We rent inspection equipment to drainage contractors, whose crews use it hard and return it dirty. We need a tethered, wheeled CCTV pipe crawler with a pan-and-tilt camera that can be raised.

1. We will buy 200 a year. This is a premium product: downtime costs us more than the purchase.
2. It works in round pipes from DN300 to DN700, and can bring the camera to the pipe's centre in all of them.
3. Stowed, it is at most 900 mm long, 420 mm wide and 300 mm high, to sit level in a 1 m manhole chamber.
4. It weighs at most 25 kg and can be carried by hand.
5. It uses our reels: 120 m of tether, 1.5 mm² power cores, 48 V, 250 W continuous, 7 A at most, with one data pair and one balanced video pair. The machine needs a sealed, keyed six-pin M20 socket.
6. At full length the tether drags with up to 120 N. The crawler must still make 20 m/min in pipes of DN500 and larger.
7. The camera looks squarely at the wall anywhere round the pipe. A full look round takes at most 15 s, and raising the camera fully at most 20 s.
8. It brings its own light. The operator must be able to judge a defect's size from the picture, and see behind when backing out.
9. It carries a further 0.3 kg at the camera, for a locating sonde.
10. It is rated IP68 and works under 5 m of dirty, gritty water.
11. A stuck machine is hauled out backwards by two attachment points, with 750 N on each.
12. Forcing the camera or its lift by hand must not break a drive. The stowed camera must survive running into debris.
13. A crew changes it between pipe sizes at the kerb in ten minutes with one hand tool. Our workshop replaces seals, bearings and motors.

**Design reasoning**

## What the pipe and the tether demand

Rolling must cover two extremes. A DN300 pipe leaves 150 mm from centre to wall, while in DN700 the camera must rise about 211 mm above the axles.

- **Pull:** 120 N is 60 N a side. On a 100 mm wheel radius that is 6 N m a side.
- **Shock:** I take 280 N, the machine's 260 with mud and a sonde on it, doubled on one wheel: 560 N.
- **Recovery:** 2 × 750 N = 1,500 N at the tail.
- **Water:** 5 m is 0.5 bar.

## Layout choices

| Question | Chosen | Alternative, and why it loses |
|---|---|---|
| Two pipe ranges | Small wheels stay on; 200 mm tyres bolt on outside them | Large tyres alone are 356 mm wide and can't enter DN300. Small wheels alone leave 19 mm under the hull instead of 50 |
| Drive | One motor a side, chain to the front axle | Four motors add 2 × 0.78 kg to a machine already over its mass limit |
| Raising the camera | Parallelogram arms, 332 mm | A single arm tips the camera as it rises. A mast needs about 200 mm of sealed travel from a hull 107 mm high |
| Holding it up | Self-locking worm | A spur drive needs a brake, and drops the camera if that fails |

The hull is a sealed tub, 498 mm long with its tail plate and 148 mm wide over its side covers. Its nose has a trough into which the camera carrier sinks. A 12 mm rod bumper surrounds the stowed head.

## Wheel drives built on the side covers

A 48 V, 90 W gear motor gives 6.3 N m at 96 rpm. A 15:30 bevel pair makes that about 12 N m at 48 rpm, twice the need. The motor only turns a pinion shaft, which has its own two bearings, so the gears' side force stays off the gearhead.

An 05B chain drives the front axle. If that axle takes the full 22 N m peak, the pull is 22 / 0.0218 = 1,010 N, against 4,400 N breaking load. The front bearing cartridge is eccentric by 2.5 mm. Half a turn from outside moves the axle 5 mm and takes 10 mm out of the chain, without opening the hull.

The stub axles are 15 mm in the bearings. Shock puts 560 N × 60.5 mm = 34 N m on the outer one: 34,000 / 331 = 102 MPa, about half the yield of 316. That bearing carries 560 × 83.5 / 23 = 2.0 kN, against a static rating of 2.85 kN.

Each large wheel is centred on the small wheel's boss, driven by three pins, and comes off with one M6 screw. Its rim halves are 2 mm aluminium 5754. Against bending, yield times thickness squared gives 80 × 2² = 320, where 1.2 mm steel DC01 has about 200 × 1.2² = 288 and weighs 0.5 kg more on the four wheels.

## Lifting 4.8 kg on the end of an arm

Carrier, camera and sonde weigh about 4.8 kg: 4.8 × 9.81 × 0.332 = 15.6 N m with the arms level, plus about 2.5 N m for the arms. At the bottom of the travel, 1.3° above level, two 80 N gas struts act on a 29 mm lever and take off at least 4.6 N m, which leaves 13.5.

The motor and 30:1 worm give 2.5 × 30 = 75 N m before losses. I count on a quarter of that, 19 N m. At the top the struts' lever is 124 mm, so they push 20 N m against a load of about 10.5. Struts of twice the force would leave 29 N m for the worm to hold down, so 80 N stays.

A slip clutch in the worm wheel protects the teeth: 2 faces × 7,500 N × 0.12 × 19 mm = 34 N m, above the drive's 30 N m peak. The angle sensor reads the clutch's output side, so a slip loses no position.

Arms and handle are aluminium 6061-T6. Stainless 304 would weigh 1.5 kg more and yield sooner, at about 215 MPa against 275. If one front arm takes the clutch's whole 34 N m, the shaft presses on its 12 mm square. Cut from a 15 mm round, the shaft's flats are only 8.9 mm wide and 5.8 mm long: 3 × 34,000 / (8.9² × 5.8) = 222 MPa at their edges. The arm's 275 bears that, but the shaft's own 316 yields at about 205. The shaft needs a stronger stainless steel.

## Looking all round without winding up wires

Pan turns endlessly through an eight-way slip ring. Tilt covers ±100°, ten more than a square view needs.

| Axis | Motor and reduction | Speed | Rated | Clutch slips at |
|---|---|---|---|---|
| Pan | 15 rpm, 18:54 gears | 30°/s | 1.1 N m | 1.6 N m |
| Tilt | 15 rpm, 12:30 belt | 36°/s | 0.7 N m | 1.3 N m |

With the head turned sideways I allow 1 kg at 20 mm and the sonde at 48 mm: 0.20 + 0.14 = 0.34 N m. The rest is for seals.

Two parallel lasers, 67 mm apart, give the scale. Four 3 W lamps and four face LEDs give light, and a tail camera shows the way back.

## Keeping water and grit out

Hull and head are filled with nitrogen at 0.7 bar, more than the water's 0.5. Axles have two lip seals back to back, behind a stainless cup and a V-ring. All lip seals run on hard-chromed tracks. Covers seal on O-ring cord.

## Pieces, materials and processes at 200 a year

| Family | Material | Process and what it asks |
|---|---|---|
| Hull, covers, lift housing, carrier, cheeks, drum | Aluminium 6061-T6 | Milled; round pocket corners, bearing seats bored in one set-up |
| Cartridges, hubs, adapters, pods | Aluminium 6061-T6 | Turned; seats finished in one chucking |
| Lift arms | Aluminium 6061-T6 | Laser cut, the rear pair joggled over a 20 mm radius; close holes finished afterwards |
| Handle lugs, bumper brackets | Stainless 304 | Laser cut, some bent; close holes finished afterwards |
| Bumper | Stainless 304 | Bent rod |
| Handle | Aluminium 6061-T6 | Bent flat bar |
| Axles, spindle, trunnions, pivot posts | Stainless 316 | Turned; seal tracks ground and chromed |
| Worm, pinion shaft, lift clutch | 42CrMo4 | Turned; worm flanks hardened |
| Rim halves | Aluminium 5754 | Spun over one mandrel, powder coated |
| Small tyres | Natural rubber | Moulded onto their hubs |
| Chain guides | Acetal | Milled |
| Circuit boards, five types | FR4 | Etched and populated |

At this volume, castings would need patterns and still need every seat machined. Motors, bevel gears, worm wheel, chains, bearings, seals, struts, slip ring, cameras, connectors and large tyres are bought.

## Leads that follow the lift

The tether socket feeds a fused drive board on the hull floor. A control board hangs under the deck and comes out with the lift. One link lead, with 130 mm to spare, joins them. The lift cable leaves by a gland, slides through an eye on the rear arms' brace and plugs into the carrier. Camera wires pass through the hollow idle trunnion.

## Building and repairing it

1. Fill the cartridges, then build each drive on its side cover.
2. Fit drive board and tail plate, slide in both drives and plug them in from above.
3. Build the lift on the deck and close the hull.
4. Build carrier, lamps and camera, then join them to the arms.
5. Add struts, handle, bumper and wheels; fill with gas and test under water.

Let the gas out by the fill valves before opening anything. For repair, that side's wheels, the handle and its rest come off first, then the struts' lower ends and the deck, to unplug the motor. The side cover then comes away with its whole drive.

## Check against the brief

| Need | Verdict |
|---|---|
| 1. Volume, cost | Processes suit 200 a year; not costed |
| 2. DN300 to DN700, centred | Met: camera axis 16 to 280 mm above the axles. In DN300 the small wheel's hub clears the wall by about 7 mm. Up to DN400 the large wheels must be off, or the camera can't come low enough |
| 3. Stowed size | Met: 814 mm long, 370 wide over the tyres' moulding whiskers, about 240 high |
| 4. Mass, carrying | **Missed:** about 26.5 kg by estimate, with lift arms, handle and rims in aluminium; in steel they would bring it to 28.5. A folding handle is fitted. 1.5 kg must still come off hull and covers, plus whatever the stronger bumper and the sonde clamp add, to be worked out piece by piece |
| 5. Reel | Met with the lift at rest: (1.9 + 1.9 + 0.9 A) × 48 V = 226 W at the reel. Moving the lift at full pull briefly takes about 280 W; the current is held to 6.8 A. The socket is a sealed, keyed six-pin M20, with pairs for power, data and video |
| 6. Pull and speed | 30 m/min at 48 V. At this load the machine draws about 2.8 A, and the tether's 2.85 Ω takes 8 V, hence about 25 m/min; to be tested. Grip needs a friction of 120 / 260 = 0.46, or 120 / 245 = 0.49 at 25 kg; to be tested on slime |
| 7. View and times | Times met: 12 s round, 13.4 s for the lift. Square view **missed** in two strips: every direction is reached, but in every pipe size the bumper's rods cross the square view low on each side. Question to the buyer: may these two strips be seen aslant? |
| 8. Light, scale, rear view | Fitted; brightness to be tested |
| 9. Sonde | **Missed:** 0.3 kg is in the lift, pan and tilt loads, but the head has no mount for a sonde yet. A clamp must be added on the carrier, where it loads neither pan nor tilt; its room in DN300 has to be worked out |
| 10. IP68, 5 m | To be tested; gas pressure exceeds water pressure |
| 11. Hauling | 1,500 / 4 = 375 N on each M5 tail screw; each eye is rated 140 kg. To be proof tested |
| 12. Forcing, debris | **Missed:** clutches guard all three camera axes, but the lift shaft's squares yield if one arm takes the whole slip torque, and the bumper's brackets yield at 80 N where 280 N are needed. Debris that hangs above its rod can still reach the camera. Without the 4 mm rim on the face plate, stones up to 230 mm across would touch the window; with it, only those under 95 mm do. The rim leaves the lens 44° to each side, so it stays outside the picture. How glass and head stand such knocks is to be tested, as is the bumper |
| 13. Kerbside change, repair | One screw a wheel, one key; time to be tested |

Trade-offs I accept, save the first:

- The slim bumper brackets are estimated to yield at 80 N upward and 120 N downward at the tip. The bumper is no handle, but hands and debris can load it with half the muddy machine's weight, 140 N. Stronger brackets, and a rod made stronger at its screw holes, must carry twice that, 280 N.
- The trough has no rest, so the stowed head hangs on the worm.
- With the lift above about 51°, the raised handle meets the carrier before its stops.
- Tilt is limited by the controller; a little past 100° the face plate would touch the barrel.
- The wheels have no brake. Shorted motor windings only give drag, which also lets the machine be towed.

Open points, none of them in the model below yet:

- Bumper, weight, sonde clamp and lift shaft hold up its release.
- The buyer's answer on the side view is needed before the stronger bumper is drawn.

design.py (build123d, millimetres) builds the pieces and their assembly, and ends with product, the parts list, where each made piece names the folder of its shop programs. Part 1 of 5:

FILE: design.py
"""Tethered four-wheel CCTV pipe crawler with a parallelogram lift and a pan and tilt camera.

+x is its left, -y is forward, z is up; the front axle lies at y = 0. Body, deck, tail plate and
lift housing share that origin. The drive pieces have theirs on the axle, the head's on the pan axis.
"""
import math
from typing import NamedTuple

from build123d import *


UP, DOWN, LEFT, RIGHT, BACK, FRONT = (0, 0, 1), (0, 0, -1), (1, 0, 0), (-1, 0, 0), (0, 1, 0), (0, -1, 0)
BOTH = (1, -1)
STAND = (Align.CENTER, Align.CENTER, Align.MIN)
HANG = (Align.CENTER, Align.CENTER, Align.MAX)

# ---------------------------------------------------------------- standards
PITCH = {2: 0.4, 2.5: 0.45, 3: 0.5, 4: 0.7, 5: 0.8, 6: 1, 8: 1.25}  # ISO 261
CLEAR = {2: 2.4, 2.5: 2.9, 3: 3.4, 4: 4.5, 5: 5.5, 6: 6.6, 8: 9}  # ISO 273
KEY_FLATS = {2: 1.3, 2.5: 1.5, 3: 2, 4: 2.5, 5: 3, 6: 4, 8: 5}  # hexagon sockets
CAP_HEAD = {2: 3.8, 2.5: 4.5, 3: 5.5, 4: 7, 5: 8.5, 6: 10}  # ISO 4762
BUTTON_HEAD = {3: (5.7, 1.65), 5: (9.5, 2.75), 6: (10.5, 3.3)}  # ISO 7380: diameter, height
SUNK_HEAD = 2.24  # ISO 10642: head over thread
GROOVE = {2: (2.7, 1.5), 1.5: (2.1, 1.15)}  # O-ring cord: width and depth of its groove
BEARINGS = {  # bore, outside, width, outside of the inner ring
    "6002": (15, 32, 9, 20.4), "6804": (20, 32, 7, 23.8), "6901": (12, 24, 6, 15.8),
    "6902": (15, 28, 7, 19.2), "7201": (12, 32, 10, 18)}
CIRCLIPS = {12: (1, 11.5, 3.3, 1.8), 15: (1, 14.3, 3.6, 2.2)}  # DIN 471: thickness, groove, lug, back
BORE_CLIP_T, BORE_CLIP_GROOVE, BORE_CLIP_LUG, BORE_CLIP_BACK = 1.2, 33.7, 5.4, 3.2  # DIN 472, 32 bore
PLAIN_RING = (2.4, 8)  # a retaining ring without lugs, for the same groove: wall, gap
KEYS = {5: (3, 2.3), 3: (1.8, 1.4), 2: (1.2, 1)}  # DIN 6885 width: depth in the shaft, in the hub
LEAD_IN = 0.5
SLIP = 0.04  # off a shaft's diameter, for a sliding fit
GRIP = 0.02  # off a bearing's seat in aluminium: N7
PIN_PRESS, PIN_PLAY = 0.03, 0.15  # an m6 pin's hole: under size where it stays, over size where it is drawn out
DOWEL_SLIP, MESH_SLIP = 0.03, 0.01  # a dowel's hole is reamed over size in the piece that comes off, and less so where it sets a gear's mesh
SPRING_PIN_OVER = 0.04  # a coiled pin is drawn a little larger than the hole that it presses on
BOARD_T = 1.6


class Holes(NamedTuple):
    """Like holes on one side of a piece."""
    kind: str  # drilled, tapped, reamed or bored
    d: float
    depth: float  # of the full diameter, or of the thread
    way: tuple  # the side they are open to
    spots: list  # where they begin
    through: bool = False
    sink: float = 0  # diameter of the 90 degree countersink or lead-in
    seat: tuple = ()  # counterbore: diameter, depth
    pitch: float = 0  # of a fine thread


def clearance(thread, depth, way, spots, seat=()):
    return Holes("drilled", CLEAR[thread], depth, way, spots, through=True, seat=seat)


def countersunk(thread, depth, way, spots):
    return Holes("drilled", CLEAR[thread], depth, way, spots, through=True, sink=SUNK_HEAD * thread)


def fitted(kind, d, depth, way, spots, through=False):
    return Holes(kind, d, depth, way, spots, through, sink=d + (2 * LEAD_IN if d >= 10 else 0.6))


def on_x(x, spots):
    return [(x, y, z) for y, z in spots]


def on_y(y, spots):
    return [(x, y, z) for x, z in spots]


def on_z(z, spots):
    return [(x, y, z) for x, y in spots]


def paired(*spots):
    """Each spot and its mirror image in the first coordinate."""
    return [(side * u, v) for u, v in spots for side in (BOTH if u else (1,))]


def stacked(*spots):
    """Each spot and its mirror image in the second coordinate."""
    return [(u, v) for v, u in paired(*[(v, u) for u, v in spots])]


def polar(r, degrees):
    return r * math.cos(math.radians(degrees)), r * math.sin(math.radians(degrees))


def ring_of(pcd, count, start=0):
    return [polar(pcd / 2, start + 360 * k / count) for k in range(count)]


def both_sides(name, kind, d, depth, x, spots, **more):
    """The same holes in the left and the right face."""
    return {f"{name} {word}": Holes(kind, d, depth, way, on_x(way[0] * x, spots), **more)
            for word, way in (("left", LEFT), ("right", RIGHT))}


# ---------------------------------------------------------------- body
TYRE_R = 100
AXLE_Z, WHEELBASE = TYRE_R, 340
BODY_X, BODY_BOTTOM, RIM_Z, DECK_Z = 66, 50, 152, 157
TOP_CHAMFER, BOTTOM_CHAMFER = 9, 2
NOSE_Y, DECK_Y = -89, -32
TAIL_Y = 395
NOSE_CHIN, NOSE_BROW, CHIN_R, BROW_R = (18, 14), (29, 18), 15, 10  # the slopes under and over the nose: run, rise
TROUGH_Z, TROUGH_R, TROUGH_Y, TROUGH_INNER_R, TROUGH_BLEND, TROUGH_LIP = 115, 42, -58, 29, 10, 3
DRAINS = paired((30, -66))
STRUT_PIN, LUG_R = (-49, 166), 9
TUB_X, TUB_Y, TUB_FLOOR, TUB_CORNER = 44, (-18, TAIL_Y - 14), 54, 10
RIB_W, RIB_Z, BOARD_SPOTS = 8, 62, paired((28, -3), (28, 105))
BAYS = [(BOARD_SPOTS[0][1] + RIB_W / 2, BOARD_SPOTS[2][1] - RIB_W / 2), (BOARD_SPOTS[2][1] + RIB_W / 2, TUB_Y[1])]
UNDERCUT_X, UNDERCUT_R, UNDERCUT_END, UNDERCUT_TOP = 55, 25, 375, 139  # the walls are thinned under the rim, and the chains hang clear of them
UNDERCUTS = [(*BAYS[0], TUB_FLOOR, RIB_Z), (BAYS[1][0], UNDERCUT_END, TUB_FLOOR, RIB_Z), (BAYS[0][0], UNDERCUT_END, RIB_Z, UNDERCUT_TOP)]
WINDOW_Z, WINDOW_X, SEAL_LAND = 28, 42, 3
WINDOW_END_R, WINDOW_BLEND = 32, 12  # its round ends pass the bevel wheel, and let the front sprocket shift
DECK_SCREWS = paired(*[(52, -8 + 66 * k) for k in range(7)], (0, -26.5))
REST_SCREWS = paired((10, TAIL_Y - 5.5))
LUG_SCREWS = [(52, 36), (82, 36)]
COVER_SCREWS = stacked(*[(y, 36) for y in (20, 146, 204, 262, WHEELBASE - 20)], (-39, 22), (WHEELBASE + 36, 22))
COVER_SCREWS += [(y, -z) for y, z in LUG_SCREWS]
COVER_DOWELS = [(-50, 0), (WHEELBASE + 42, 0)]
DOWEL_SLOT, DOWEL_DEPTH = (5, 4.1), 4.5  # in the cover, the front dowel has a slot and the rear one a hole
NOSE_SCREWS = paired((57, 123), (57, 101))
TAIL_T, TAIL_SCREWS = 14, paired((50, 66), (50, 136))
TETHER_AT, REAR_CAMERA_AT, VALVE_AT, TOW_EYES = (0, 84), (0, 120), (28, 128), paired((48, 101))
TAIL_SEAL = (-38, 38, 66, 138, 10)
BODY_SEAL = (-TUB_X - SEAL_LAND, TUB_X + SEAL_LAND, TUB_Y[0] - SEAL_LAND, TUB_Y[1] + SEAL_LAND, TUB_CORNER + SEAL_LAND)
DECK_BOSS, DECK_BOSS_T, DECK_OPENING = (-TUB_X + 0.2, TUB_X - 0.2, 98, 306, 6), 5, (-30, 30, 112, 276, 5.5)
DECK_POCKETS, DECK_POCKET_DEPTH, BOARD_BOSS_D = [(-42, 42, 4, 94, 8.5), (-42, 42, 312, TUB_Y[1] - 2, 8.5)], 2, 10
PILOT_D, PILOT_L = 8, 3  # of the pivot posts

COVER_SPOTS = [(y, AXLE_Z + z) for y, z in COVER_SCREWS + LUG_SCREWS]
BODY_HOLES = {
    "deck screws": Holes("tapped", 4, 8.5, UP, on_z(RIM_Z, DECK_SCREWS + REST_SCREWS)),
    "board standoffs": Holes("tapped", 3, 7, UP, on_z(RIB_Z, BOARD_SPOTS)),
    "drains": Holes("drilled", 5.5, 40, DOWN, on_z(BODY_BOTTOM, DRAINS), through=True),
    **both_sides("cover screws", "tapped", 4, 7.2, BODY_X, COVER_SPOTS),
    **both_sides("cover dowels", "reamed", 4, 6.5, BODY_X, [(y, AXLE_Z + z) for y, z in COVER_DOWELS], sink=4.6),
    **both_sides("post seat", "bored", PILOT_D, PILOT_L + 0.2, TROUGH_R, [STRUT_PIN], sink=PILOT_D + 0.6),
    **both_sides("post screw", "tapped", 5, TROUGH_R - TROUGH_INNER_R, TROUGH_R, [STRUT_PIN], through=True),
    "bumper screws": Holes("tapped", 6, 12.5, FRONT, on_y(NOSE_Y, NOSE_SCREWS)),
    "tail screws": Holes("tapped", 5, 13, BACK, on_y(TAIL_Y, TAIL_SCREWS)),
    "tail ports": Holes("drilled", 25, TAIL_Y - TUB_Y[1], BACK, on_y(TAIL_Y, [TETHER_AT, REAR_CAMERA_AT]), through=True),
    "gas port": Holes("drilled", 6, TAIL_Y - TUB_Y[1], BACK, on_y(TAIL_Y, [VALVE_AT]), through=True)}
TAIL_HOLES = {
    "screws": clearance(5, TAIL_T, BACK, on_y(TAIL_Y + TAIL_T, TAIL_SCREWS), seat=(10, 5.5)),
    "tether socket": Holes("tapped", 20, TAIL_T, BACK, on_y(TAIL_Y + TAIL_T, [TETHER_AT]), through=True, pitch=1.5),
    "rear camera": Holes("tapped", 22, TAIL_T, BACK, on_y(TAIL_Y + TAIL_T, [REAR_CAMERA_AT]), through=True, pitch=1.5),
    "valve and eyes": Holes("tapped", 8, TAIL_T, BACK, on_y(TAIL_Y + TAIL_T, [VALVE_AT, *TOW_EYES]), through=True)}
BOARD_L, BOARD_W, BOARD_Y, BOARD_STANDOFF = 122, 76, 49, 6
DRIVE_PLUGS = {"tether": (0, 50), "left motor": (16, 44), "right motor": (-16, 44), "link": (0, -54), "rear camera": (29, -44)}
CONTROL_PLUGS = {"lift cable": (12, 42), "lift motor": (-14, 33), "lift sensor": (-25, 42), "link": (0, -54)}
DESICCANT, DESICCANT_AT = (24, 60, 8), (-22, 190)

# ---------------------------------------------------------------- wheel drive: one module a side, built on its cover
COVER_T, COVER_Z, COVER_Y, COVER_CORNER, COVER_R, COVER_CHAMFER = 8, 48, (NOSE_Y + 1, TAIL_Y - 1), (16, 10), 12, 7
COVER_X = BODY_X + COVER_T
COVER_POCKETS, COVER_POCKET_DEPTH = [(34, 252, -26, 26, 9)], 5
AXLES = (0, WHEELBASE)
AXLE_D, TRACK_D, AXLE_END, AXLE_TIP = 15, 20, 27.5, 134
# Along the axle, from the middle of the body
BEVEL_X, SPROCKET_X, SPACER_L, BEARING_X, BEARING_GAP = 30, 43, 7, 59, 14
OUTER_BEARING_X = BEARING_X + BEARINGS["6002"][2] + BEARING_GAP
TRACK_X, HUB_X, HUB_END = OUTER_BEARING_X + BEARINGS["6002"][2], 112, 131
AXLE_SEAL, AXLE_SEAL_X = (TRACK_D, 32, 6), 99  # two, back to back: against the gas and against the water
GUARD_X, GUARD_BORE, GUARD_T, GUARD_L, GUARD_PRESS = AXLE_SEAL_X + AXLE_SEAL[2], 21, 1, 3.5, 0.04  # a steel cup shuts the cartridge's mouth
V_RING = (TRACK_D, 4, HUB_X - GUARD_X - GUARD_T)  # V-20A, backed by the hub, runs on that cup and keeps the grit off the seals: shaft, section, fitted width
AXLE_KEYS = ((41.5, 20), (121.5, 18))  # middle, length
SPIGOT_D, CARTRIDGE_FLANGE, CARTRIDGE_NOSE, CARTRIDGE_PCD, CARTRIDGE_SEAL = 38, (60, 10), (40, 110.5), 46, 52.5
# The front cartridge is an eccentric: half a turn, made from outside, takes 10 mm (1.2 %) out of the chain, and a ring nut clamps it
ECCENTRICITY, ECCENTRIC_D, ECCENTRIC_NOSE_D, ECCENTRIC_COLLAR, ECCENTRIC_RING = 2.5, 46, 43, (54, 4), (43.5, BODY_X + 2.5)  # ring: bore, x of its groove
ECCENTRIC_THREAD, ECCENTRIC_NUT, SPANNER_HOLE, SPANNER_X = (45, 1.5, COVER_X + 2, COVER_X + 10), (56, 8.5), (4, 2.5), 100  # thread: diameter, pitch, from, to
CHAIN_PITCH, CHAIN_ROLLER, CHAIN_INNER, CHAIN_LINK, CHAIN_PLATE, CHAIN_H = 8, 5, 3, 4.77, 0.75, 7.11  # ISO 606 05B-1
SPROCKET_TEETH, SPROCKET_T, SPROCKET_HUB = 17, 2.8, 30
SPROCKET_R = CHAIN_PITCH / 2 / math.sin(math.pi / SPROCKET_TEETH)
CHAIN_X = BEARING_X - SPACER_L - SPROCKET_T / 2
CHAIN_LINKS = 2 * WHEELBASE // CHAIN_PITCH + SPROCKET_TEETH
AXLE_TURNS = [90 - pitches * 360 / SPROCKET_TEETH for pitches in (6, 5.5)]  # how the two wheels stand on their chain
BEVEL_MODULE, BEVEL_TEETH, BEVEL_FACE, BEVEL_BOSS_D = 2, (15, 30), 11, 24  # 680 MPa on the flanks and 90 at the roots, at 12 N m
PINION_HUB, PINION_PIN = (24, 40), (3, 36)  # diameter, way behind the apex
MOTOR_X, MOTOR_Y, MOTOR_PLATE_T = 22.5, 260, 6
PINION_BORE, PINION_SHAFT_ENDS, PINION_COLLAR, KEY_SLOT_END = 11, (3.5, 58.5), 20, 21  # from the motor's face
PINION_BEARINGS = (MOTOR_PLATE_T, MOTOR_PLATE_T + BEARINGS["6002"][2] + BEARING_GAP)
PINION_SEAT = PINION_BEARINGS[1] + BEARINGS["6002"][2]
BRACKET_Y, BRACKET_Z, BRACKET_FOOT_Z = (MOTOR_Y + MOTOR_PLATE_T, WHEELBASE - PINION_HUB[1]), 21, 12
BRACKET_SCREWS, BRACKET_DOWELS, MOTOR_PLATE_SCREWS = [(BRACKET_Y[0] + 6.5, 0), (BRACKET_Y[1] - 6.5, 0)], stacked((sum(BRACKET_Y) / 2, 7.5)), stacked(*paired((16.5, 16.5)))
CHAIN_GUIDE_X, CHAIN_GUIDE_Z, CHAIN_GUIDE_WALL, CHAIN_GUIDE_CORNER, CHAIN_GUIDE_PLAY = 48, 16.5, 4, 3, 0.1


class Motor(NamedTuple):
    """A planetary gear motor as sold."""
    d: float
    length: float
    boss: tuple  # diameter, height
    shaft: tuple  # diameter, length, over the flat
    thread: tuple  # diameter, depth
    spots: list
    key: tuple = ()  # in place of the flat: width, middle, length


WHEEL_MOTOR = Motor(42, 140, (25, 2.5), (10, 22, 10), (4, 8), ring_of(35, 4, 22.5), key=(3, 13, 16))
LIFT_MOTOR = Motor(32, 78, (20, 2), (8, 25, 7), (3, 5), ring_of(26, 4))
HEAD_MOTOR = Motor(16, 42, (6, 1.5), (3, 14, 2.5), (2, 3.5), ring_of(12, 2))

COVER_HOLES = {
    "screws": countersunk(4, COVER_T, LEFT, on_x(COVER_X, COVER_SCREWS + LUG_SCREWS)),
    "bracket screws": clearance(6, COVER_T, LEFT, on_x(COVER_X, BRACKET_SCREWS)),
    "cartridge seat": fitted("bored", SPIGOT_D, COVER_T, LEFT, [(COVER_X, WHEELBASE, 0)], through=True),
    "eccentric seat": Holes("bored", ECCENTRIC_D, COVER_T, LEFT, [(COVER_X, -ECCENTRICITY, 0)], through=True),
    "lead-in of its ring": Holes("bored", ECCENTRIC_D, 2, RIGHT, [(BODY_X, -ECCENTRICITY, 0)], sink=ECCENTRIC_D + 2),
    "cartridge screws": countersunk(3, COVER_T, RIGHT, on_x(BODY_X, [(WHEELBASE + u, v) for u, v in ring_of(CARTRIDGE_PCD, 6)])),
    "rear dowel": fitted("reamed", 4 + DOWEL_SLIP, DOWEL_DEPTH, RIGHT, on_x(BODY_X, COVER_DOWELS[1:])),
    "bracket dowels": fitted("reamed", 4 + MESH_SLIP, DOWEL_DEPTH, RIGHT, on_x(BODY_X, BRACKET_DOWELS))}
CARTRIDGE_SEAT_R, CARTRIDGE_LIP_R, CARTRIDGE_BACK = (BEARINGS["6002"][1] - GRIP) / 2, 13.5, BEARING_X - 1.5
CARTRIDGE_BORE = [
    (CARTRIDGE_SEAT_R + LEAD_IN, CARTRIDGE_NOSE[1]), (CARTRIDGE_SEAT_R, CARTRIDGE_NOSE[1] - LEAD_IN),
    (CARTRIDGE_SEAT_R, TRACK_X + BORE_CLIP_T + 0.1), (BORE_CLIP_GROOVE / 2, TRACK_X + BORE_CLIP_T + 0.1), (BORE_CLIP_GROOVE / 2, TRACK_X), (CARTRIDGE_SEAT_R, TRACK_X),
    (CARTRIDGE_SEAT_R, BEARING_X), (CARTRIDGE_LIP_R, BEARING_X), (CARTRIDGE_LIP_R, CARTRIDGE_BACK)]
CARTRIDGE = [
    (SPIGOT_D / 2 - SLIP / 2, CARTRIDGE_BACK, LEAD_IN), (SPIGOT_D / 2 - SLIP / 2, COVER_X),
    (CARTRIDGE_FLANGE[0] / 2, COVER_X), (CARTRIDGE_FLANGE[0] / 2, COVER_X + CARTRIDGE_FLANGE[1], 1),
    (CARTRIDGE_NOSE[0] / 2, COVER_X + CARTRIDGE_FLANGE[1]), (CARTRIDGE_NOSE[0] / 2, CARTRIDGE_NOSE[1], 1), *CARTRIDGE_BORE]
CARTRIDGE_HOLES = {"screws": Holes("tapped", 3, 6, DOWN, on_z(COVER_X, ring_of(CARTRIDGE_PCD, 6)))}
ECCENTRIC_R, ECCENTRIC_NOSE_R, ECCENTRIC_THREAD_R = (ECCENTRIC_D - SLIP) / 2, ECCENTRIC_NOSE_D / 2, ECCENTRIC_THREAD[0] / 2
ECCENTRIC_GROOVE_R, ECCENTRIC_GROOVE_X = ECCENTRIC_D / 2 - GROOVE[1.5][1], (ECCENTRIC_RING[1], ECCENTRIC_RING[1] + GROOVE[1.5][0])
ECCENTRIC = [
    (0, CARTRIDGE_BACK), (ECCENTRIC_NOSE_R, CARTRIDGE_BACK, LEAD_IN), (ECCENTRIC_NOSE_R, BODY_X - ECCENTRIC_COLLAR[1]),
    (ECCENTRIC_COLLAR[0] / 2, BODY_X - ECCENTRIC_COLLAR[1], LEAD_IN), (ECCENTRIC_COLLAR[0] / 2, BODY_X, 0.3), (ECCENTRIC_R, BODY_X),
    (ECCENTRIC_R, ECCENTRIC_GROOVE_X[0]), (ECCENTRIC_GROOVE_R, ECCENTRIC_GROOVE_X[0]), (ECCENTRIC_GROOVE_R, ECCENTRIC_GROOVE_X[1]), (ECCENTRIC_R, ECCENTRIC_GROOVE_X[1]),
    (ECCENTRIC_R, COVER_X - 0.5, ECCENTRIC_R - ECCENTRIC_THREAD_R), (ECCENTRIC_NOSE_R, COVER_X - 0.5), (ECCENTRIC_NOSE_R, ECCENTRIC_THREAD[2]), (ECCENTRIC_THREAD_R, ECCENTRIC_THREAD[2]),
    (ECCENTRIC_THREAD_R, ECCENTRIC_THREAD[3] - 1), (ECCENTRIC_NOSE_R, ECCENTRIC_THREAD[3]), (ECCENTRIC_NOSE_R, CARTRIDGE_NOSE[1], 1), (0, CARTRIDGE_NOSE[1])]
ECCENTRIC_HOLES = {"spanner": Holes("drilled", *SPANNER_HOLE, RIGHT, [(-ECCENTRICITY - ECCENTRIC_NOSE_R, 0, SPANNER_X)])}  # in its thick side
ECCENTRIC_NUT_END = COVER_X + ECCENTRIC_NUT[1]
RING_NUT = [
    (ECCENTRIC_D / 2, COVER_X), (ECCENTRIC_NUT[0] / 2, COVER_X, LEAD_IN), (ECCENTRIC_NUT[0] / 2, ECCENTRIC_NUT_END, LEAD_IN),
    (ECCENTRIC_THREAD_R, ECCENTRIC_NUT_END), (ECCENTRIC_THREAD_R, ECCENTRIC_THREAD[2]), (ECCENTRIC_D / 2, ECCENTRIC_THREAD[2])]
RING_NUT_HOLES = {  # for a DIN 1810 B pin spanner
    f"spanner {k + 1}": Holes("drilled", *SPANNER_HOLE, (x, y, 0), [(x * ECCENTRIC_NUT[0] / 2, y * ECCENTRIC_NUT[0] / 2, COVER_X + ECCENTRIC_NUT[1] / 2)])
    for k, (x, y, _) in enumerate((LEFT, BACK, RIGHT, FRONT))}
GUARD_R = CARTRIDGE_SEAT_R + GUARD_PRESS / 2
SEAL_GUARD = [(GUARD_BORE / 2, 0), (GUARD_R, 0, 0.3), (GUARD_R, GUARD_L), (GUARD_R - GUARD_T, GUARD_L), (GUARD_R - GUARD_T, GUARD_T), (GUARD_BORE / 2, GUARD_T)]


def clip_groove(shaft, z, way, slip=0):
    """The four corners of a circlip's groove that begins at z, in the order of rising z."""
    thickness, floor, *_ = CIRCLIPS[shaft]
    z0, z1 = sorted((z, z + way * (thickness + 0.1)))
    return [(shaft / 2 - slip / 2, z0), (floor / 2, z0), (floor / 2, z1), (shaft / 2 - slip / 2, z1)]


def tube(bore, d, z0, z1, edge=0.3):
    return [(bore / 2, z0), (d / 2, z0, edge), (d / 2, z1, edge), (bore / 2, z1)]


AXLE = [
    (0, AXLE_END), (AXLE_D / 2, AXLE_END, 0.3), *clip_groove(AXLE_D, BEVEL_X, -1), (AXLE_D / 2, TRACK_X), (TRACK_D / 2, TRACK_X, 0.8),
    (TRACK_D / 2, HUB_X, 0.3), (AXLE_D / 2 - SLIP / 2, HUB_X), *clip_groove(AXLE_D, HUB_END, 1, SLIP), (AXLE_D / 2 - SLIP / 2, AXLE_TIP, LEAD_IN), (0, AXLE_TIP)]
AXLE_HOLES = {"hub screw": Holes("tapped", 6, 16, UP, [(0, 0, AXLE_TIP)])}
SPACER, BEARING_SPACER = (tube(15.25, 20, 0, length, LEAD_IN) for length in (SPACER_L, BEARING_GAP))
FRONT_SPACER = tube(AXLE_D, 24, BEVEL_X, SPROCKET_X, LEAD_IN)
PINION_BACK, PINION_PIN_AT = (WHEELBASE - MOTOR_Y - behind for behind in (PINION_HUB[1], PINION_PIN[1]))
PINION_SHAFT = [
    (0, PINION_SHAFT_ENDS[0]), (AXLE_D / 2, PINION_SHAFT_ENDS[0], 0.3), *clip_groove(AXLE_D, PINION_BEARINGS[0], -1), (AXLE_D / 2, PINION_SEAT),
    (PINION_COLLAR / 2, PINION_SEAT, 0.3), (PINION_COLLAR / 2, PINION_BACK, 0.3), (PINION_BORE / 2 - SLIP / 4, PINION_BACK),
    (PINION_BORE / 2 - SLIP / 4, PINION_SHAFT_ENDS[1], LEAD_IN), (0, PINION_SHAFT_ENDS[1])]
PINION_SHAFT_HOLES = {
    "motor shaft": fitted("reamed", WHEEL_MOTOR.shaft[0], WHEEL_MOTOR.shaft[1] - PINION_SHAFT_ENDS[0] + 1, DOWN, [(0, 0, PINION_SHAFT_ENDS[0])]),
    "pin": Holes("reamed", PINION_PIN[0], PINION_BORE, LEFT, [(PINION_BORE / 2, 0, PINION_PIN_AT)], through=True)}
BRACKET_HOLES = {
    "bearing seats": fitted("bored", BEARINGS["6002"][1] - GRIP, PINION_SEAT - MOTOR_PLATE_T, FRONT, [(MOTOR_X, BRACKET_Y[0], 0)]),
    "lip": Holes("drilled", 27, BRACKET_Y[1] - BRACKET_Y[0], FRONT, [(MOTOR_X, BRACKET_Y[0], 0)], through=True),
    "plate screws": clearance(4, BRACKET_Y[1] - BRACKET_Y[0], BACK, on_y(BRACKET_Y[1], [(MOTOR_X + u, v) for u, v in MOTOR_PLATE_SCREWS])),
    "screws": Holes("tapped", 6, 13, LEFT, on_x(BODY_X, BRACKET_SCREWS)),
    "dowels": fitted("reamed", 4, 6.5, LEFT, on_x(BODY_X, BRACKET_DOWELS))}
MOTOR_PLATE_HOLES = {
    "motor seat": fitted("bored", WHEEL_MOTOR.boss[0], MOTOR_PLATE_T, DOWN, [(0, 0, 0)], through=True),
    "screws": Holes("tapped", 4, MOTOR_PLATE_T, DOWN, on_z(0, MOTOR_PLATE_SCREWS), through=True),
    "motor screws": countersunk(4, MOTOR_PLATE_T, UP, on_z(MOTOR_PLATE_T, WHEEL_MOTOR.spots))}

# ---------------------------------------------------------------- wheels
WHEEL_X, TYRE_W = 147, 62
INNER_TYRE_X, INNER_RIM_R, INNER_TYRE_R, INNER_LUG_H, INNER_LUGS = (83, 111), 46, 63, 6, 24
ADAPTER_X, CAP_X, WHEEL_PCD, RIM_HOLE = 118, 149, 56, 36
RIM_T, RIM_WEB_R, BEAD_R, RIM_HALF_W, RIM_LIP = 2, 36, 50, 23, (59, 25.8)  # a 4 inch bead seat
RIM = [(RIM_HOLE / 2, 0), (BEAD_R, 0), (BEAD_R, RIM_HALF_W), (RIM_LIP[0] - 2.8, RIM_HALF_W), RIM_LIP]  # the tyre's side of it
RIM_BENDS = [BEAD_R - RIM_WEB_R, 2.5, 5]
VALVE_SLANT, VALVE_D, VALVE_ROOT, VALVE_L, VALVE_CAP = 45, 7, 8, 36, (29, 39)
TYRE_SHOULDER, TYRE_BELLY_R, TUBE_R = (87, 29), 77, 93
TYRE_RIBS, TYRE_RIB_R = [(64, 27.5), (70, 29.9)], 0.9  # rings on the sidewall
SPEW_D, SPEW_L, SPEWS = 1, 11, [(90, 26, 25), (TYRE_BELLY_R, 27, 0)]  # the mould's vents leave whiskers on shoulder and sidewall: radius, side, lean
TREAD_PITCHES, TREAD_ROWS, TREAD_DEPTH = 24, 13.5, 2.5
TREAD_EDGE = [(93.5, 26), (89.5, 29.3), (86, 26), (TUBE_R + 1, 9)]  # from the shoulder into the carcass
TREAD_BLOCK = [(12.1, 2.4), (0, 9.3), (-12.1, 2.4), (-12.1, -2.4), (0, -9.3), (12.1, -2.4)]  # round the tyre, across it
HUB_BOSS_D, ADAPTER_R, ADAPTER_FLANGE_X, DRIVE_PIN_D, DRIVE_PINS = 26, 22, 139, 4, ring_of(35, 3)  # the adapter is pulled onto the hub by one screw
INNER_HUB = [
    (AXLE_D / 2, HUB_X, LEAD_IN), (43, HUB_X), (43, INNER_TYRE_X[0], LEAD_IN), (INNER_RIM_R, INNER_TYRE_X[0]), (INNER_RIM_R, INNER_TYRE_X[1]),
    (50, INNER_TYRE_X[1]), (50, ADAPTER_X, 1), (HUB_BOSS_D / 2 - SLIP / 2, ADAPTER_X), (HUB_BOSS_D / 2 - SLIP / 2, HUB_END, 1), (AXLE_D / 2, HUB_END, 0.3)]
HUB_HOLES = {
    "lightening": Holes("drilled", 20, ADAPTER_X - HUB_X, UP, on_z(ADAPTER_X, ring_of(62, 6, 30)), through=True),
    "drive pins": fitted("drilled", DRIVE_PIN_D + PIN_PLAY, ADAPTER_X - HUB_X, UP, on_z(ADAPTER_X, DRIVE_PINS), through=True)}
ADAPTER = [
    (HUB_BOSS_D / 2, ADAPTER_X, LEAD_IN), (ADAPTER_R, ADAPTER_X, LEAD_IN), (ADAPTER_R, ADAPTER_FLANGE_X), (RIM_WEB_R, ADAPTER_FLANGE_X, LEAD_IN),
    (RIM_WEB_R, WHEEL_X - RIM_T, LEAD_IN), (RIM_HOLE / 2 - 0.15, WHEEL_X - RIM_T), (RIM_HOLE / 2 - 0.15, CAP_X, 0.3), (HUB_BOSS_D / 2, CAP_X, LEAD_IN)]
WHEEL_BOLTS = ring_of(WHEEL_PCD, 4, 45)
ADAPTER_HOLES = {
    "wheel bolts": clearance(6, WHEEL_X - RIM_T - ADAPTER_FLANGE_X, UP, on_z(WHEEL_X - RIM_T, WHEEL_BOLTS)),
    "drive pins": fitted("reamed", DRIVE_PIN_D - PIN_PRESS, 7, DOWN, on_z(ADAPTER_X, DRIVE_PINS))}
CAP_T, CAP_PILOT = 6, 2
HUB_CAP = [
    (CLEAR[6] / 2, -CAP_PILOT), (HUB_BOSS_D / 2 - SLIP, -CAP_PILOT, LEAD_IN), (HUB_BOSS_D / 2 - SLIP, 0), (17.5, 0, 0.3), (17.5, CAP_T, 1.5),
    (CLEAR[6] / 2, CAP_T, (6 * SUNK_HEAD - CLEAR[6]) / 2)]
VALVE_WAY = (-math.cos(math.radians(VALVE_SLANT)), 0, math.sin(math.radians(VALVE_SLANT)))
RIM_HOLES = {
    "bolts": clearance(6, RIM_T, UP, on_z(RIM_T, WHEEL_BOLTS)),
    "valve": Holes("drilled", VALVE_D + 1, 5, VALVE_WAY, [(BEAD_R + 9 * VALVE_WAY[0], 0, 9 * VALVE_WAY[2])], through=True)}

# ---------------------------------------------------------------- bumper and handle
BUMPER_D, BUMPER_R, BUMPER_Z, BUMPER_END, BUMPER_STRAIGHT, BUMPER_FLAT = 12, 83, 78.5, -143, 108, (40, 3)
BUMPER_SCREWS = (-154, -174)
FLAT_Z = BUMPER_Z + BUMPER_D / 2 - BUMPER_FLAT[1]
BUMPER_HOLES = {"screws": Holes("tapped", 5, BUMPER_D - BUMPER_FLAT[1], UP, on_z(FLAT_Z, paired(*[(BUMPER_R, y) for y in BUMPER_SCREWS])), through=True)}
ANGLE_T, ANGLE_BEND, ANGLE_X, ANGLE_TOP, ANGLE_CORNER = 5, 5, (45, 72), 133, 5
ANGLE_HOLES = {"screws": clearance(6, ANGLE_T, BACK, on_y(NOSE_Y, NOSE_SCREWS[::2]))}
ANGLE_LEG = [(ANGLE_X[0], -112), (BUMPER_R - 7, BUMPER_END), (BUMPER_R - 7, -182), (BUMPER_R + 7, -182), (BUMPER_R + 7, -128), (ANGLE_X[1], -110)]
HANDLE_PIVOT, HANDLE_R, HANDLE_BAR, HANDLE_TAIL, HANDLE_STRAIGHT, HANDLE_REST = (67, 170), 84, (6, 16), 16, 320, 2
CROSSBAR_AT, CROSSBAR_D, HANDLE_BUSH_D, HANDLE_STOP, STOP_D = 312, 10, 10, 12, 8
LUG_T, HANDLE_LUG_R, HANDLE_LUG_W, HANDLE_LUG_BOTTOM = 6, 13, 46, 129
STOP_AT = tuple(Vector(HANDLE_STOP, -HANDLE_STOP - 0.5).rotate(Axis.Z, HANDLE_REST))[:2]  # met when upright; folded, the handle lies on its rest
CROSSBAR_Y, CROSSBAR_Z = (at + way for at, way in zip(HANDLE_PIVOT, polar(CROSSBAR_AT, HANDLE_REST)))
REST, REST_T, REST_PAD = (-16, 16, 371, TAIL_Y - 0.5, 3), 8, (9, 16, 371, 384, 3)
CLIP_T, CLIP_W, CLIP_BASE, CLIP_WRAP, CLIP_LIP, CLIP_PRESS = 0.5, 12, 6, 40, (5.5, 6), 0.2  # lets go at about 15 N
REST_HOLES = {
    "screws": clearance(4, REST_T, UP, on_z(DECK_Z + REST_T, REST_SCREWS)),
    "clip screw": Holes("tapped", 3, REST_T, UP, [(0, CROSSBAR_Y, DECK_Z + REST_T)], through=True)}
BUSH_PILOT = 1.5
HANDLE_IN, HANDLE_OUT = HANDLE_R - HANDLE_BAR[0] / 2, HANDLE_R + HANDLE_BAR[0] / 2
HANDLE_HOLES = {
    **both_sides("pivot", "reamed", HANDLE_BUSH_D, HANDLE_BAR[0], HANDLE_OUT, [(0, 0)], through=True),
    **both_sides("crossbar", "drilled", CLEAR[5], HANDLE_BAR[0], HANDLE_OUT, [(CROSSBAR_AT, 0)], through=True)}
HANDLE_LUG_HOLES = {
    "screws": countersunk(4, LUG_T, UP, on_z(LUG_T, [(y - HANDLE_PIVOT[0], AXLE_Z + z - HANDLE_PIVOT[1]) for y, z in LUG_SCREWS])),
    "bush seat": Holes("bored", HANDLE_BUSH_D, BUSH_PILOT + 0.1, UP, [(0, 0, LUG_T)]),
    "pivot": Holes("tapped", 6, LUG_T, UP, [(0, 0, LUG_T)], through=True),
    "stop": Holes("reamed", STOP_D - PIN_PRESS, LUG_T, UP, on_z(LUG_T, paired(STOP_AT)), through=True)}
BUSH_COLLAR, BUSH_L = HANDLE_IN - COVER_X - LUG_T - 0.1, HANDLE_OUT - COVER_X - LUG_T + 0.1
HANDLE_BUSH = [
    (CLEAR[6] / 2, -BUSH_PILOT), (HANDLE_BUSH_D / 2 - SLIP / 2, -BUSH_PILOT, 0.3), (HANDLE_BUSH_D / 2 - SLIP / 2, 0),
    (7, 0, 0.3), (7, BUSH_COLLAR, 0.3), (HANDLE_BUSH_D / 2 - SLIP, BUSH_COLLAR), (HANDLE_BUSH_D / 2 - SLIP, BUSH_L, 0.3), (CLEAR[6] / 2, BUSH_L)]
CROSSBAR = tube(0, CROSSBAR_D, -HANDLE_IN, HANDLE_IN)


def tapped_ends(thread, depth, half):
    return {name: Holes("tapped", thread, depth, way, [(0, 0, way[2] * half)]) for name, way in (("one end", UP), ("other end", DOWN))}


CROSSBAR_HOLES = tapped_ends(5, 11.5, HANDLE_IN)

# ---------------------------------------------------------------- lift
LIFT_AT, ARM_L, LIFT_ANGLE, LIFT_LOW, LIFT_HIGH = (233, 184), 332, 42.3, 1.3, 55
REAR_OFFSET = (44, 22)
REAR_AT = (LIFT_AT[0] + REAR_OFFSET[0], LIFT_AT[1] + REAR_OFFSET[1])
ARM_X, ARM_T, ARM_W, ARM_FOOT, SQUARE = 67, 6, 25, (32, 40, 65), 12  # foot: width, to where, blended by where
LINK_X, LINK_FOOT_X, LINK_T, LINK_W, LINK_TIP_R, LINK_TAPER = 37, 51, 5, 28, 10, 200
JOGGLE_AT, JOGGLE_ANGLE, JOGGLE_R = 16, 22, 20
STRUT_AT, SPARE_HOLE_AT, BRACE_AT, BRACE_D = 125, 105, 250, 12
GUIDE_X, GUIDE_LEAN, GUIDE_REACH, GUIDE_EYE, GUIDE_W, GUIDE_WALL = -10, 11, 11.5, 7.5, 6, 1.2  # of the lift cable
STRUT_X, STRUT_EYE, STRUT_TUBE, STRUT_ROD, STRUT_OPEN, STRUT_STROKE = 56, (16, 6), (18, 30, 166), (8, 150), 295, 100
POST_D, JOURNAL_D, END_PLAY = 12, 8, 0.2
BUSH = (8, 10, 5.5, 15, 1)  # bore, outside, length, flange, its thickness


def along_arm(pivot, s):
    """(y, z) of the point s along a lift arm."""
    forward, up = polar(s, LIFT_ANGLE)
    return pivot[0] - forward, pivot[1] + up


ARM_TOP, LINK_TOP, STRUT_TOP = along_arm(LIFT_AT, ARM_L), along_arm(REAR_AT, ARM_L), along_arm(REAR_AT, STRUT_AT)
STRUT_L = math.dist(STRUT_PIN, STRUT_TOP)
HOUSING_FLANGE, HOUSING_FLANGE_T = (-41, 41, 104, 300, 6), 5
HOUSING_X, HOUSING_Y, HOUSING_TOP, HOUSING_CHAMFER, HOUSING_FRONT_X = 30, (108, 178, 296), 222, 8, 28
CABLE_POCKET, CABLE_POCKET_Z, GLAND_Y = (-23, 23, 90, 172, 6.5), 188, 148
MOTOR_ROOM, MOTOR_ROOM_Z, WHEEL_ROOM, WHEEL_ROOM_Z = (-23, 23, 113, 209, 6.5), 180, (-18, 18, 182, 270, 6.5), 219
REAR_ROOM, REAR_ROOM_Z = (-23, 23, 258, 290, 6.5), 198  # for lightness
HOUSING_SEAL = (-33, 33, 108.5, 294, 8.5)
HOUSING_SCREWS = paired(*[(37.5, y) for y in (112, 156, 200, 260, 292)])
CAP_D, CAP_FLANGE_T, CAP_SCREWS, CAP_SEAL = 42, 4, ring_of(35, 3, 90), (15, 22, 5)
LIFT_BEARING_X = WHEEL_ROOM[1]
CAP_IN = LIFT_BEARING_X + BEARINGS["6902"][2]
WORM_MODULE, WORM_D, WORM_TEETH, WORM_FACE, WORM_THREAD_L, BACKLASH = 2, 25, 30, 16, 32, 0.1
WORM_LEAD, WORM_HELIX, WORM_WHEEL_R = math.pi * WORM_MODULE, math.degrees(math.atan(WORM_MODULE / WORM_D)), WORM_MODULE * WORM_TEETH / 2
WORM_CENTRES, WHEEL_RIM_R, WHEEL_WEB = WORM_WHEEL_R + WORM_D / 2, 25.3, 8
WORM_Z = LIFT_AT[1] - WORM_CENTRES
WORM_PHASE = math.radians(-(90 + LIFT_ANGLE) % (360 / WORM_TEETH)) * WORM_WHEEL_R  # the groove meets the wheel's lowest tooth
BLOCK_X, BLOCK_Y, BLOCK_Z, BLOCK_POCKET = (19, 29), (-36, 37), 18.5, (-13, 9, -24.5, 24.5, 3.5)
BLOCK_SEAT, BLOCK_WING = DECK_Z - WORM_Z, 10
BLOCK_SCREWS, FLANGE_SCREWS, FLANGE_T = paired((24, -17), (24, 17)), stacked(*paired((14.5, 14.5))), 5
WORM_SHIM = (22, 31.9, 1)  # its thickness is chosen at assembly, in steps of 0.05, to leave the bearings 0.05 of end play at most
WORM_BEARINGS = (BLOCK_Y[0] + WORM_SHIM[2], BLOCK_Y[1] - 2 - BEARINGS["7201"][2])  # face to face, each takes the thrust one way
WORM_COLLAR, WORM_SCREW_AT, LIFT_KEY_L = 18, -20, 32
MAGNET, SENSOR, SENSOR_X, SENSOR_SCREWS = (24, 30, 3), (8, 22, 7), 13.5, stacked((13.5, 8))
# The worm wheel is gripped between the keyed hub's flange and a plate on its flats; the ring nut sets the disc spring so that it slips at 35 N m
CLUTCH_D, CLUTCH_FLANGE, CLUTCH_FLATS, CLUTCH_NOSE, CLUTCH_SHOULDER_D, CLUTCH_PLATE_T = 25, (50, 4.5), 21, (19, 1), 27, 4
CLUTCH_SPRING, CLUTCH_NUT, CLUTCH_SLOT = (25.4, 50, 3, 3.6), (33, 5, 1.5), (4, 1.8)  # spring: bore, outside, thickness, height as fitted; nut: outside, height, pitch

DECK_HOLES = {
    "screws": countersunk(4, DECK_Z - RIM_Z, UP, on_z(DECK_Z, DECK_SCREWS)),
    "rest screws": clearance(4, DECK_Z - RIM_Z, UP, on_z(DECK_Z, REST_SCREWS)),
    "board screws": Holes("tapped", 3, 6, DOWN, on_z(RIM_Z - DECK_BOSS_T, BOARD_SPOTS)),
    "housing screws": Holes("tapped", 3, 6.5, UP, on_z(DECK_Z, HOUSING_SCREWS))}
HOUSING_HOLES = {
    "screws": clearance(3, HOUSING_FLANGE_T, DOWN, on_z(DECK_Z, HOUSING_SCREWS)),
    "block screws": Holes("tapped", 4, 11.5, DOWN, on_z(DECK_Z, [(x, LIFT_AT[0] + y) for x, y in BLOCK_SCREWS])),
    "gland": Holes("tapped", 12, CABLE_POCKET_Z - MOTOR_ROOM_Z, UP, [(0, GLAND_Y, CABLE_POCKET_Z)], through=True, pitch=1.5),
    "bearing seats": fitted("bored", BEARINGS["6902"][1] - GRIP, 2 * HOUSING_X, LEFT, on_x(HOUSING_X, [LIFT_AT]), through=True),
    "far lead-in": fitted("bored", BEARINGS["6902"][1] - GRIP, 1, RIGHT, on_x(-HOUSING_X, [LIFT_AT])),
    **both_sides("cap screws", "tapped", 3, 7, HOUSING_X, [(LIFT_AT[0] + u, LIFT_AT[1] + v) for u, v in CAP_SCREWS]),
    **both_sides("post seat", "bored", PILOT_D, PILOT_L + 0.2, HOUSING_X, [REAR_AT], sink=PILOT_D + 0.6),
    **both_sides("post screw", "tapped", 5, 14.5, HOUSING_X, [REAR_AT])}
CAP_SPIGOT_R, CAP_RING_X = (BEARINGS["6902"][1] - GRIP - SLIP) / 2, 27.5
SHAFT_CAP = [
    (12, CAP_IN), (CAP_SPIGOT_R, CAP_IN, LEAD_IN), (CAP_SPIGOT_R, CAP_RING_X), (CAP_SPIGOT_R - GROOVE[1.5][1], CAP_RING_X),
    (CAP_SPIGOT_R - GROOVE[1.5][1], CAP_RING_X + 2), (CAP_SPIGOT_R, CAP_RING_X + 2), (CAP_SPIGOT_R, HOUSING_X), (CAP_D / 2, HOUSING_X),
    (CAP_D / 2, HOUSING_X + CAP_FLANGE_T, LEAD_IN), (8, HOUSING_X + CAP_FLANGE_T), (8, HOUSING_X + CAP_FLANGE_T - 1),
    (CAP_SEAL[1] / 2, HOUSING_X + CAP_FLANGE_T - 1), (CAP_SEAL[1] / 2, CAP_IN + 1.8, LEAD_IN), (12, CAP_IN + 1.8)]
SHAFT_CAP_HOLES = {"screws": clearance(3, CAP_FLANGE_T, UP, on_z(HOUSING_X + CAP_FLANGE_T, CAP_SCREWS))}
SHAFT_END = ARM_X + ARM_T - END_PLAY
LIFT_SHAFT = [
    (0, -SHAFT_END), (AXLE_D / 2, -SHAFT_END, LEAD_IN), *clip_groove(AXLE_D, -CAP_IN, -1), *clip_groove(AXLE_D, CAP_IN, 1),
    (AXLE_D / 2, SHAFT_END, LEAD_IN), (0, SHAFT_END)]
LIFT_TRACK_D = 14.92  # the shaft's ends under their chrome, over which the bearings and the clutch hub pass
LIFT_SHAFT_HOLES = tapped_ends(6, 12, SHAFT_END)
WORM_WHEEL_HALF = [((CLUTCH_D + SLIP) / 2, WHEEL_WEB / 2, 0.3), (WHEEL_RIM_R, WHEEL_WEB / 2), (WHEEL_RIM_R, WORM_FACE / 2), (WORM_WHEEL_R + 1.2 * WORM_MODULE, WORM_FACE / 2)]
WORM_WHEEL = [*WORM_WHEEL_HALF, *[(r, -z, *edge) for r, z, *edge in WORM_WHEEL_HALF[::-1]]]
CLUTCH_END, LIFT_MAGNET_X, CLUTCH_FLANGE_X = LIFT_BEARING_X - 0.05, SENSOR_X - MAGNET[2] / 2, WHEEL_WEB / 2 + CLUTCH_FLANGE[1]
CLUTCH_SPRING_X, CLUTCH_FLATS_X = -WHEEL_WEB / 2 - CLUTCH_PLATE_T, 0.5 - WHEEL_WEB / 2
CLUTCH_NUT_X = CLUTCH_SPRING_X - CLUTCH_SPRING[3]
CLUTCH_THREAD = (CLUTCH_NOSE[1] - CLUTCH_END, CLUTCH_NUT_X + 2 * CLUTCH_NUT[2])
CLUTCH_HUB = [
    (AXLE_D / 2, -CLUTCH_END, LEAD_IN), (CLUTCH_NOSE[0] / 2, -CLUTCH_END), (CLUTCH_NOSE[0] / 2, CLUTCH_THREAD[0]), (CLUTCH_D / 2, CLUTCH_THREAD[0], LEAD_IN),
    (CLUTCH_D / 2, WHEEL_WEB / 2), (CLUTCH_FLANGE[0] / 2, WHEEL_WEB / 2, 0.3), (CLUTCH_FLANGE[0] / 2, CLUTCH_FLANGE_X, 0.3), (CLUTCH_SHOULDER_D / 2, CLUTCH_FLANGE_X),
    (CLUTCH_SHOULDER_D / 2, LIFT_MAGNET_X), (MAGNET[0] / 2, LIFT_MAGNET_X), (MAGNET[0] / 2, -CLUTCH_THREAD[0], LEAD_IN), (CLUTCH_NOSE[0] / 2, -CLUTCH_THREAD[0]),
    (CLUTCH_NOSE[0] / 2, CLUTCH_END), (AXLE_D / 2, CLUTCH_END, LEAD_IN)]
WORM_END, JOURNAL_R = WORM_BEARINGS[1] + BEARINGS["7201"][2], BEARINGS["7201"][0] / 2
WORM_TIP_R = WORM_D / 2 + WORM_MODULE
WORM_CREST = WORM_THREAD_L / 2 - WORM_TIP_R + WORM_COLLAR / 2  # the thread runs out on a cone at each end
WORM = [
    (0, WORM_BEARINGS[0]), (JOURNAL_R, WORM_BEARINGS[0], 0.3), (JOURNAL_R, WORM_BEARINGS[0] + BEARINGS["7201"][2]), (WORM_COLLAR / 2, WORM_BEARINGS[0] + BEARINGS["7201"][2]),
    (WORM_COLLAR / 2, -WORM_THREAD_L / 2), (WORM_TIP_R, -WORM_CREST), (WORM_TIP_R, WORM_CREST),
    (WORM_COLLAR / 2, WORM_THREAD_L / 2), (WORM_COLLAR / 2, WORM_BEARINGS[1]), (JOURNAL_R, WORM_BEARINGS[1]), (JOURNAL_R, WORM_END, 0.3), (0, WORM_END)]
MOTOR_FLAT = LIFT_MOTOR.shaft[2] - LIFT_MOTOR.shaft[0] / 2
WORM_HOLES = {
    "motor shaft": fitted("reamed", LIFT_MOTOR.shaft[0], LIFT_MOTOR.shaft[1] - FLANGE_T + 1, DOWN, [(0, 0, WORM_BEARINGS[0])]),
    "set screw": Holes("tapped", 5, WORM_COLLAR / 2 - MOTOR_FLAT + 0.1, RIGHT, [(-WORM_COLLAR / 2, 0, WORM_SCREW_AT)], through=True)}
BLOCK_HOLES = {
    "bearing seats": fitted("bored", BEARINGS["7201"][1] - GRIP, WORM_END - BLOCK_Y[0], FRONT, [(0, BLOCK_Y[0], 0)]),
    "lip": Holes("drilled", 26, BLOCK_Y[1] - BLOCK_Y[0], FRONT, [(0, BLOCK_Y[0], 0)], through=True),
    "flange screws": Holes("tapped", 3, 8, FRONT, on_y(BLOCK_Y[0], FLANGE_SCREWS)),
    "screws": clearance(4, BLOCK_WING, UP, on_z(BLOCK_SEAT, BLOCK_SCREWS)),
    "key way": Holes("drilled", 6, 4, DOWN, [(0, WORM_SCREW_AT, -BLOCK_Z)], through=True),
    "sensor screws": Holes("tapped", 2, 6, UP, on_z(BLOCK_Z, SENSOR_SCREWS))}

FLANGE_HOLES = {
    "motor seat": fitted("bored", LIFT_MOTOR.boss[0], FLANGE_T, FRONT, [(0, -FLANGE_T, 0)], through=True),
    "screws": clearance(3, FLANGE_T, FRONT, on_y(-FLANGE_T, FLANGE_SCREWS)),
    "motor screws": countersunk(3, FLANGE_T, BACK, on_y(0, LIFT_MOTOR.spots))}
ARM_HOLES = {
    "bush": Holes("reamed", BUSH[1], ARM_T, UP, [(ARM_L, 0, ARM_T)], through=True),
    "pilot of the square": Holes("drilled", SQUARE, ARM_T, UP, [(0, 0, ARM_T)], through=True)}
JOGGLE = LINK_FOOT_X - LINK_X
LINK_HOLES = {
    "bushes": Holes("reamed", BUSH[1], LINK_T, UP, [(0, 0, JOGGLE + LINK_T), (ARM_L, 0, LINK_T)], through=True),
    "strut post": fitted("reamed", PILOT_D, LINK_T, UP, [(STRUT_AT, 0, LINK_T), (SPARE_HOLE_AT, 0, LINK_T)], through=True),
    "brace": clearance(5, LINK_T, UP, [(BRACE_AT, 0, LINK_T)])}
BRACE, BRACE_HOLES = tube(0, BRACE_D, -LINK_X, LINK_X), tapped_ends(5, 12.5, LINK_X)

# ---------------------------------------------------------------- carrier and lamps: y from the front arms' upper pivot, z from the pan axis
PAN_DROP = 75.5
CARRIER_X, CARRIER_Y, CARRIER_TOP, EAR_X, EAR_R = 34, (-9, 24), 108, 22, 10.5
ARM_PIVOT, LINK_PIVOT = (0, PAN_DROP), (REAR_OFFSET[0], PAN_DROP + REAR_OFFSET[1])
YOKE_Y, CARRIER_NOSE_D = -19, 44
EAR_ROOT, NOTCH_R = 0, 5.5  # the carrier is notched between its ears
CAVITY_R, CAVITY_TOP, CAVITY_FLOOR, LEDGE_Y, SOCKET_Z, LAMP_WIRES_Z = 24.5, 76, 4.5, 18, 60, 48
GEAR_ROOM_D, GEAR_FLOOR, PINION_ROOM, BOARD_ROOM = 48, 1, (-13, 13, 0, 42, 5.5), (-CAVITY_R, CAVITY_R, 40, CAVITY_TOP, 5.5)
PAN_SEAL, PAN_MODULE, PAN_TEETH, PAN_FACE, PAN_KEY = (22, 32, 4), 0.8, (18, 54), 4, (2, 6)
# The pan gear is gripped between two keyed spacers by a pack of disc springs; a nut on the spindle sets it to slip at 1.6 N m
FRONT_BEARING_Y, PAN_SPACER_L, PAN_SPRING = -13, 9, (20.4, 36.6, 2, 2.2)  # spring: bore, outside, thickness, height as fitted
PAN_THREAD, PAN_NUT_L, PAN_NUT_SLOT = (20, 1, 6), 4.5, (2.5, 1.2)  # thread: diameter, pitch, length; slot: width, depth
PAN_SPRING_Y = FRONT_BEARING_Y + BEARINGS["6804"][2] + PAN_SPACER_L
PAN_GEAR_Y = (PAN_SPRING_Y + PAN_SPRING[3], PAN_SPRING_Y + PAN_SPRING[3] + PAN_FACE)
PAN_BEARINGS = (FRONT_BEARING_Y, PAN_GEAR_Y[1] + PAN_SPACER_L)
PAN_KEYS_Y = (PAN_SPRING_Y - PAN_SPACER_L / 2, PAN_GEAR_Y[1] + PAN_SPACER_L / 2)
PAN_NUT_Y = PAN_BEARINGS[1] + BEARINGS["6804"][2]
SPINDLE_END = PAN_NUT_Y + PAN_NUT_L
PAN_MOTOR_Y, PAN_MOTOR_Z = 15.5, PAN_MODULE * sum(PAN_TEETH) / 2
PAN_PLATE_Y, PAN_PLATE_WALL, PAN_PLATE_TOP, PAN_CUP_D, PAN_LOBE_D = (13.5, 22, 33.5), 3, 39.5, 40, 21  # front, back of flange, back of cup
PAN_PLATE_SCREWS, PAN_SENSOR, PAN_SENSOR_SCREWS = paired((18.5, 33)), (16, 7, 3), paired((5.5, -16.5))
PAN_BOARD, PAN_BOARD_HOLES, PAN_BOARD_BOSS, PAN_BOARD_NOTCH = (-23, 23, 41.5, 74.5, 4.5), paired((15, 58)), (6, 3), 6
PAN_PLUGS = {"socket": (0, 70.5), "slip ring": (14.5, 45.2), "motor": (-14.5, 45.2), "sensor": (-16.5, 68.5), "right lamps": (11.5, 51.4), "left lamps": (-11.5, 51.4)}
SLIP_RING, SLIP_FLANGE, SLIP_ROTOR, SLIP_SCREWS = (12.5, 20), (24, 3), (7, 4.5), ring_of(18, 3, 90)
LID_T, LID_TOP, LID_BOSS, LID_NECK, LID_TOWER, LID_WALL = 4, 86, (25, 46), (16, 34), (14, 63), 2.5  # boss, tower: radius, y of the end; neck: radius, z
LID_SCREWS = paired((0, -30.7), polar(30.7, -30), (30.7, 12), (30.7, 42), (30.7, 71), (9, 82))
YOKE_SCREWS, YOKE_NECK_X, CHANNEL, POTTING_T = paired((20, -20), (26, 58)), 46, (5.5, 7), 2
SLEEVE_D, SLEEVE_Y, SLEEVE_RING, SLEEVE_RING_Y, RESIN_WELL = 9, (-12, 0), 6.5, -5.5, 13
CRESCENT_R, CRESCENT_W, CRESCENT_HALF, LAMP_EAR_R, LAMP_FILLET = 92, 46, 21, 4.5, 5.5
LAMPS = [polar(CRESCENT_R, 90 - side * CRESCENT_HALF) for side in BOTH]
LAMP_EARS = paired((57.7, 85.5), (34, 63.5))
LAMP_SCREWS = LAMP_EARS + paired((19, 110), (0, 74))
LAMP_Y, LAMP_PLATE_T, LAMP_WINDOW, LAMP_BEVEL = -53, 6, 23, 34
LAMP_FIXINGS = paired((0, 92), (47, 80))
GLASS, LAMP_RING, REFLECTOR, STAR, WIRE_HOLE, WIRE_RING = (28, 3), 25, (22.6, 14.4), (20, 1.6), 4, 8
WIRE_ASIDE = 9  # the wires come up through a notch in the star's rim
GLASS_SEAT = (GLASS[0] + 0.6, GLASS[1] + GROOVE[1.5][1])
LAMP_DEPTH = GLASS_SEAT[1] + REFLECTOR[1] + STAR[1]
PODS, POD_D, POD_L, BEZEL_L, BEZEL_LIP, BEZEL_THREAD, POD_SCREWS = paired((73, 36)), 37, 33, 28, 2, 34, stacked((0, 12))
LAMP_WIRES = [(x - math.copysign(WIRE_ASIDE, x), z) for x, z in LAMPS + PODS]
POD_MOUTH, POD_SHOULDER, POD_THREAD = POD_L - BEZEL_LIP, POD_L - BEZEL_L - 0.2, (7, 19)  # M34 x 1
POD = [
    (0, 0), (POD_D / 2, 0, LEAD_IN), (POD_D / 2, POD_SHOULDER, 0.3), (BEZEL_THREAD / 2 - 0.8, POD_SHOULDER), (BEZEL_THREAD / 2 - 0.8, POD_THREAD[0]),
    (BEZEL_THREAD / 2, POD_THREAD[0]), (BEZEL_THREAD / 2, POD_THREAD[1], 0.6), (BEZEL_THREAD / 2 - 0.8, POD_THREAD[1]), (BEZEL_THREAD / 2 - 0.8, POD_MOUTH, 0.3),
    (GLASS_SEAT[0] / 2, POD_MOUTH, 0.3), (GLASS_SEAT[0] / 2, POD_MOUTH - GLASS_SEAT[1]),
    (LAMP_WINDOW / 2, POD_MOUTH - GLASS_SEAT[1]), (LAMP_WINDOW / 2, POD_MOUTH - LAMP_DEPTH), (0, POD_MOUTH - LAMP_DEPTH)]
POD_HOLES = {
    "screws": Holes("tapped", 3, 7, DOWN, on_z(0, POD_SCREWS)),
    "wires": Holes("drilled", WIRE_HOLE, POD_MOUTH - LAMP_DEPTH, DOWN, [(-WIRE_ASIDE, 0, 0)], through=True)}
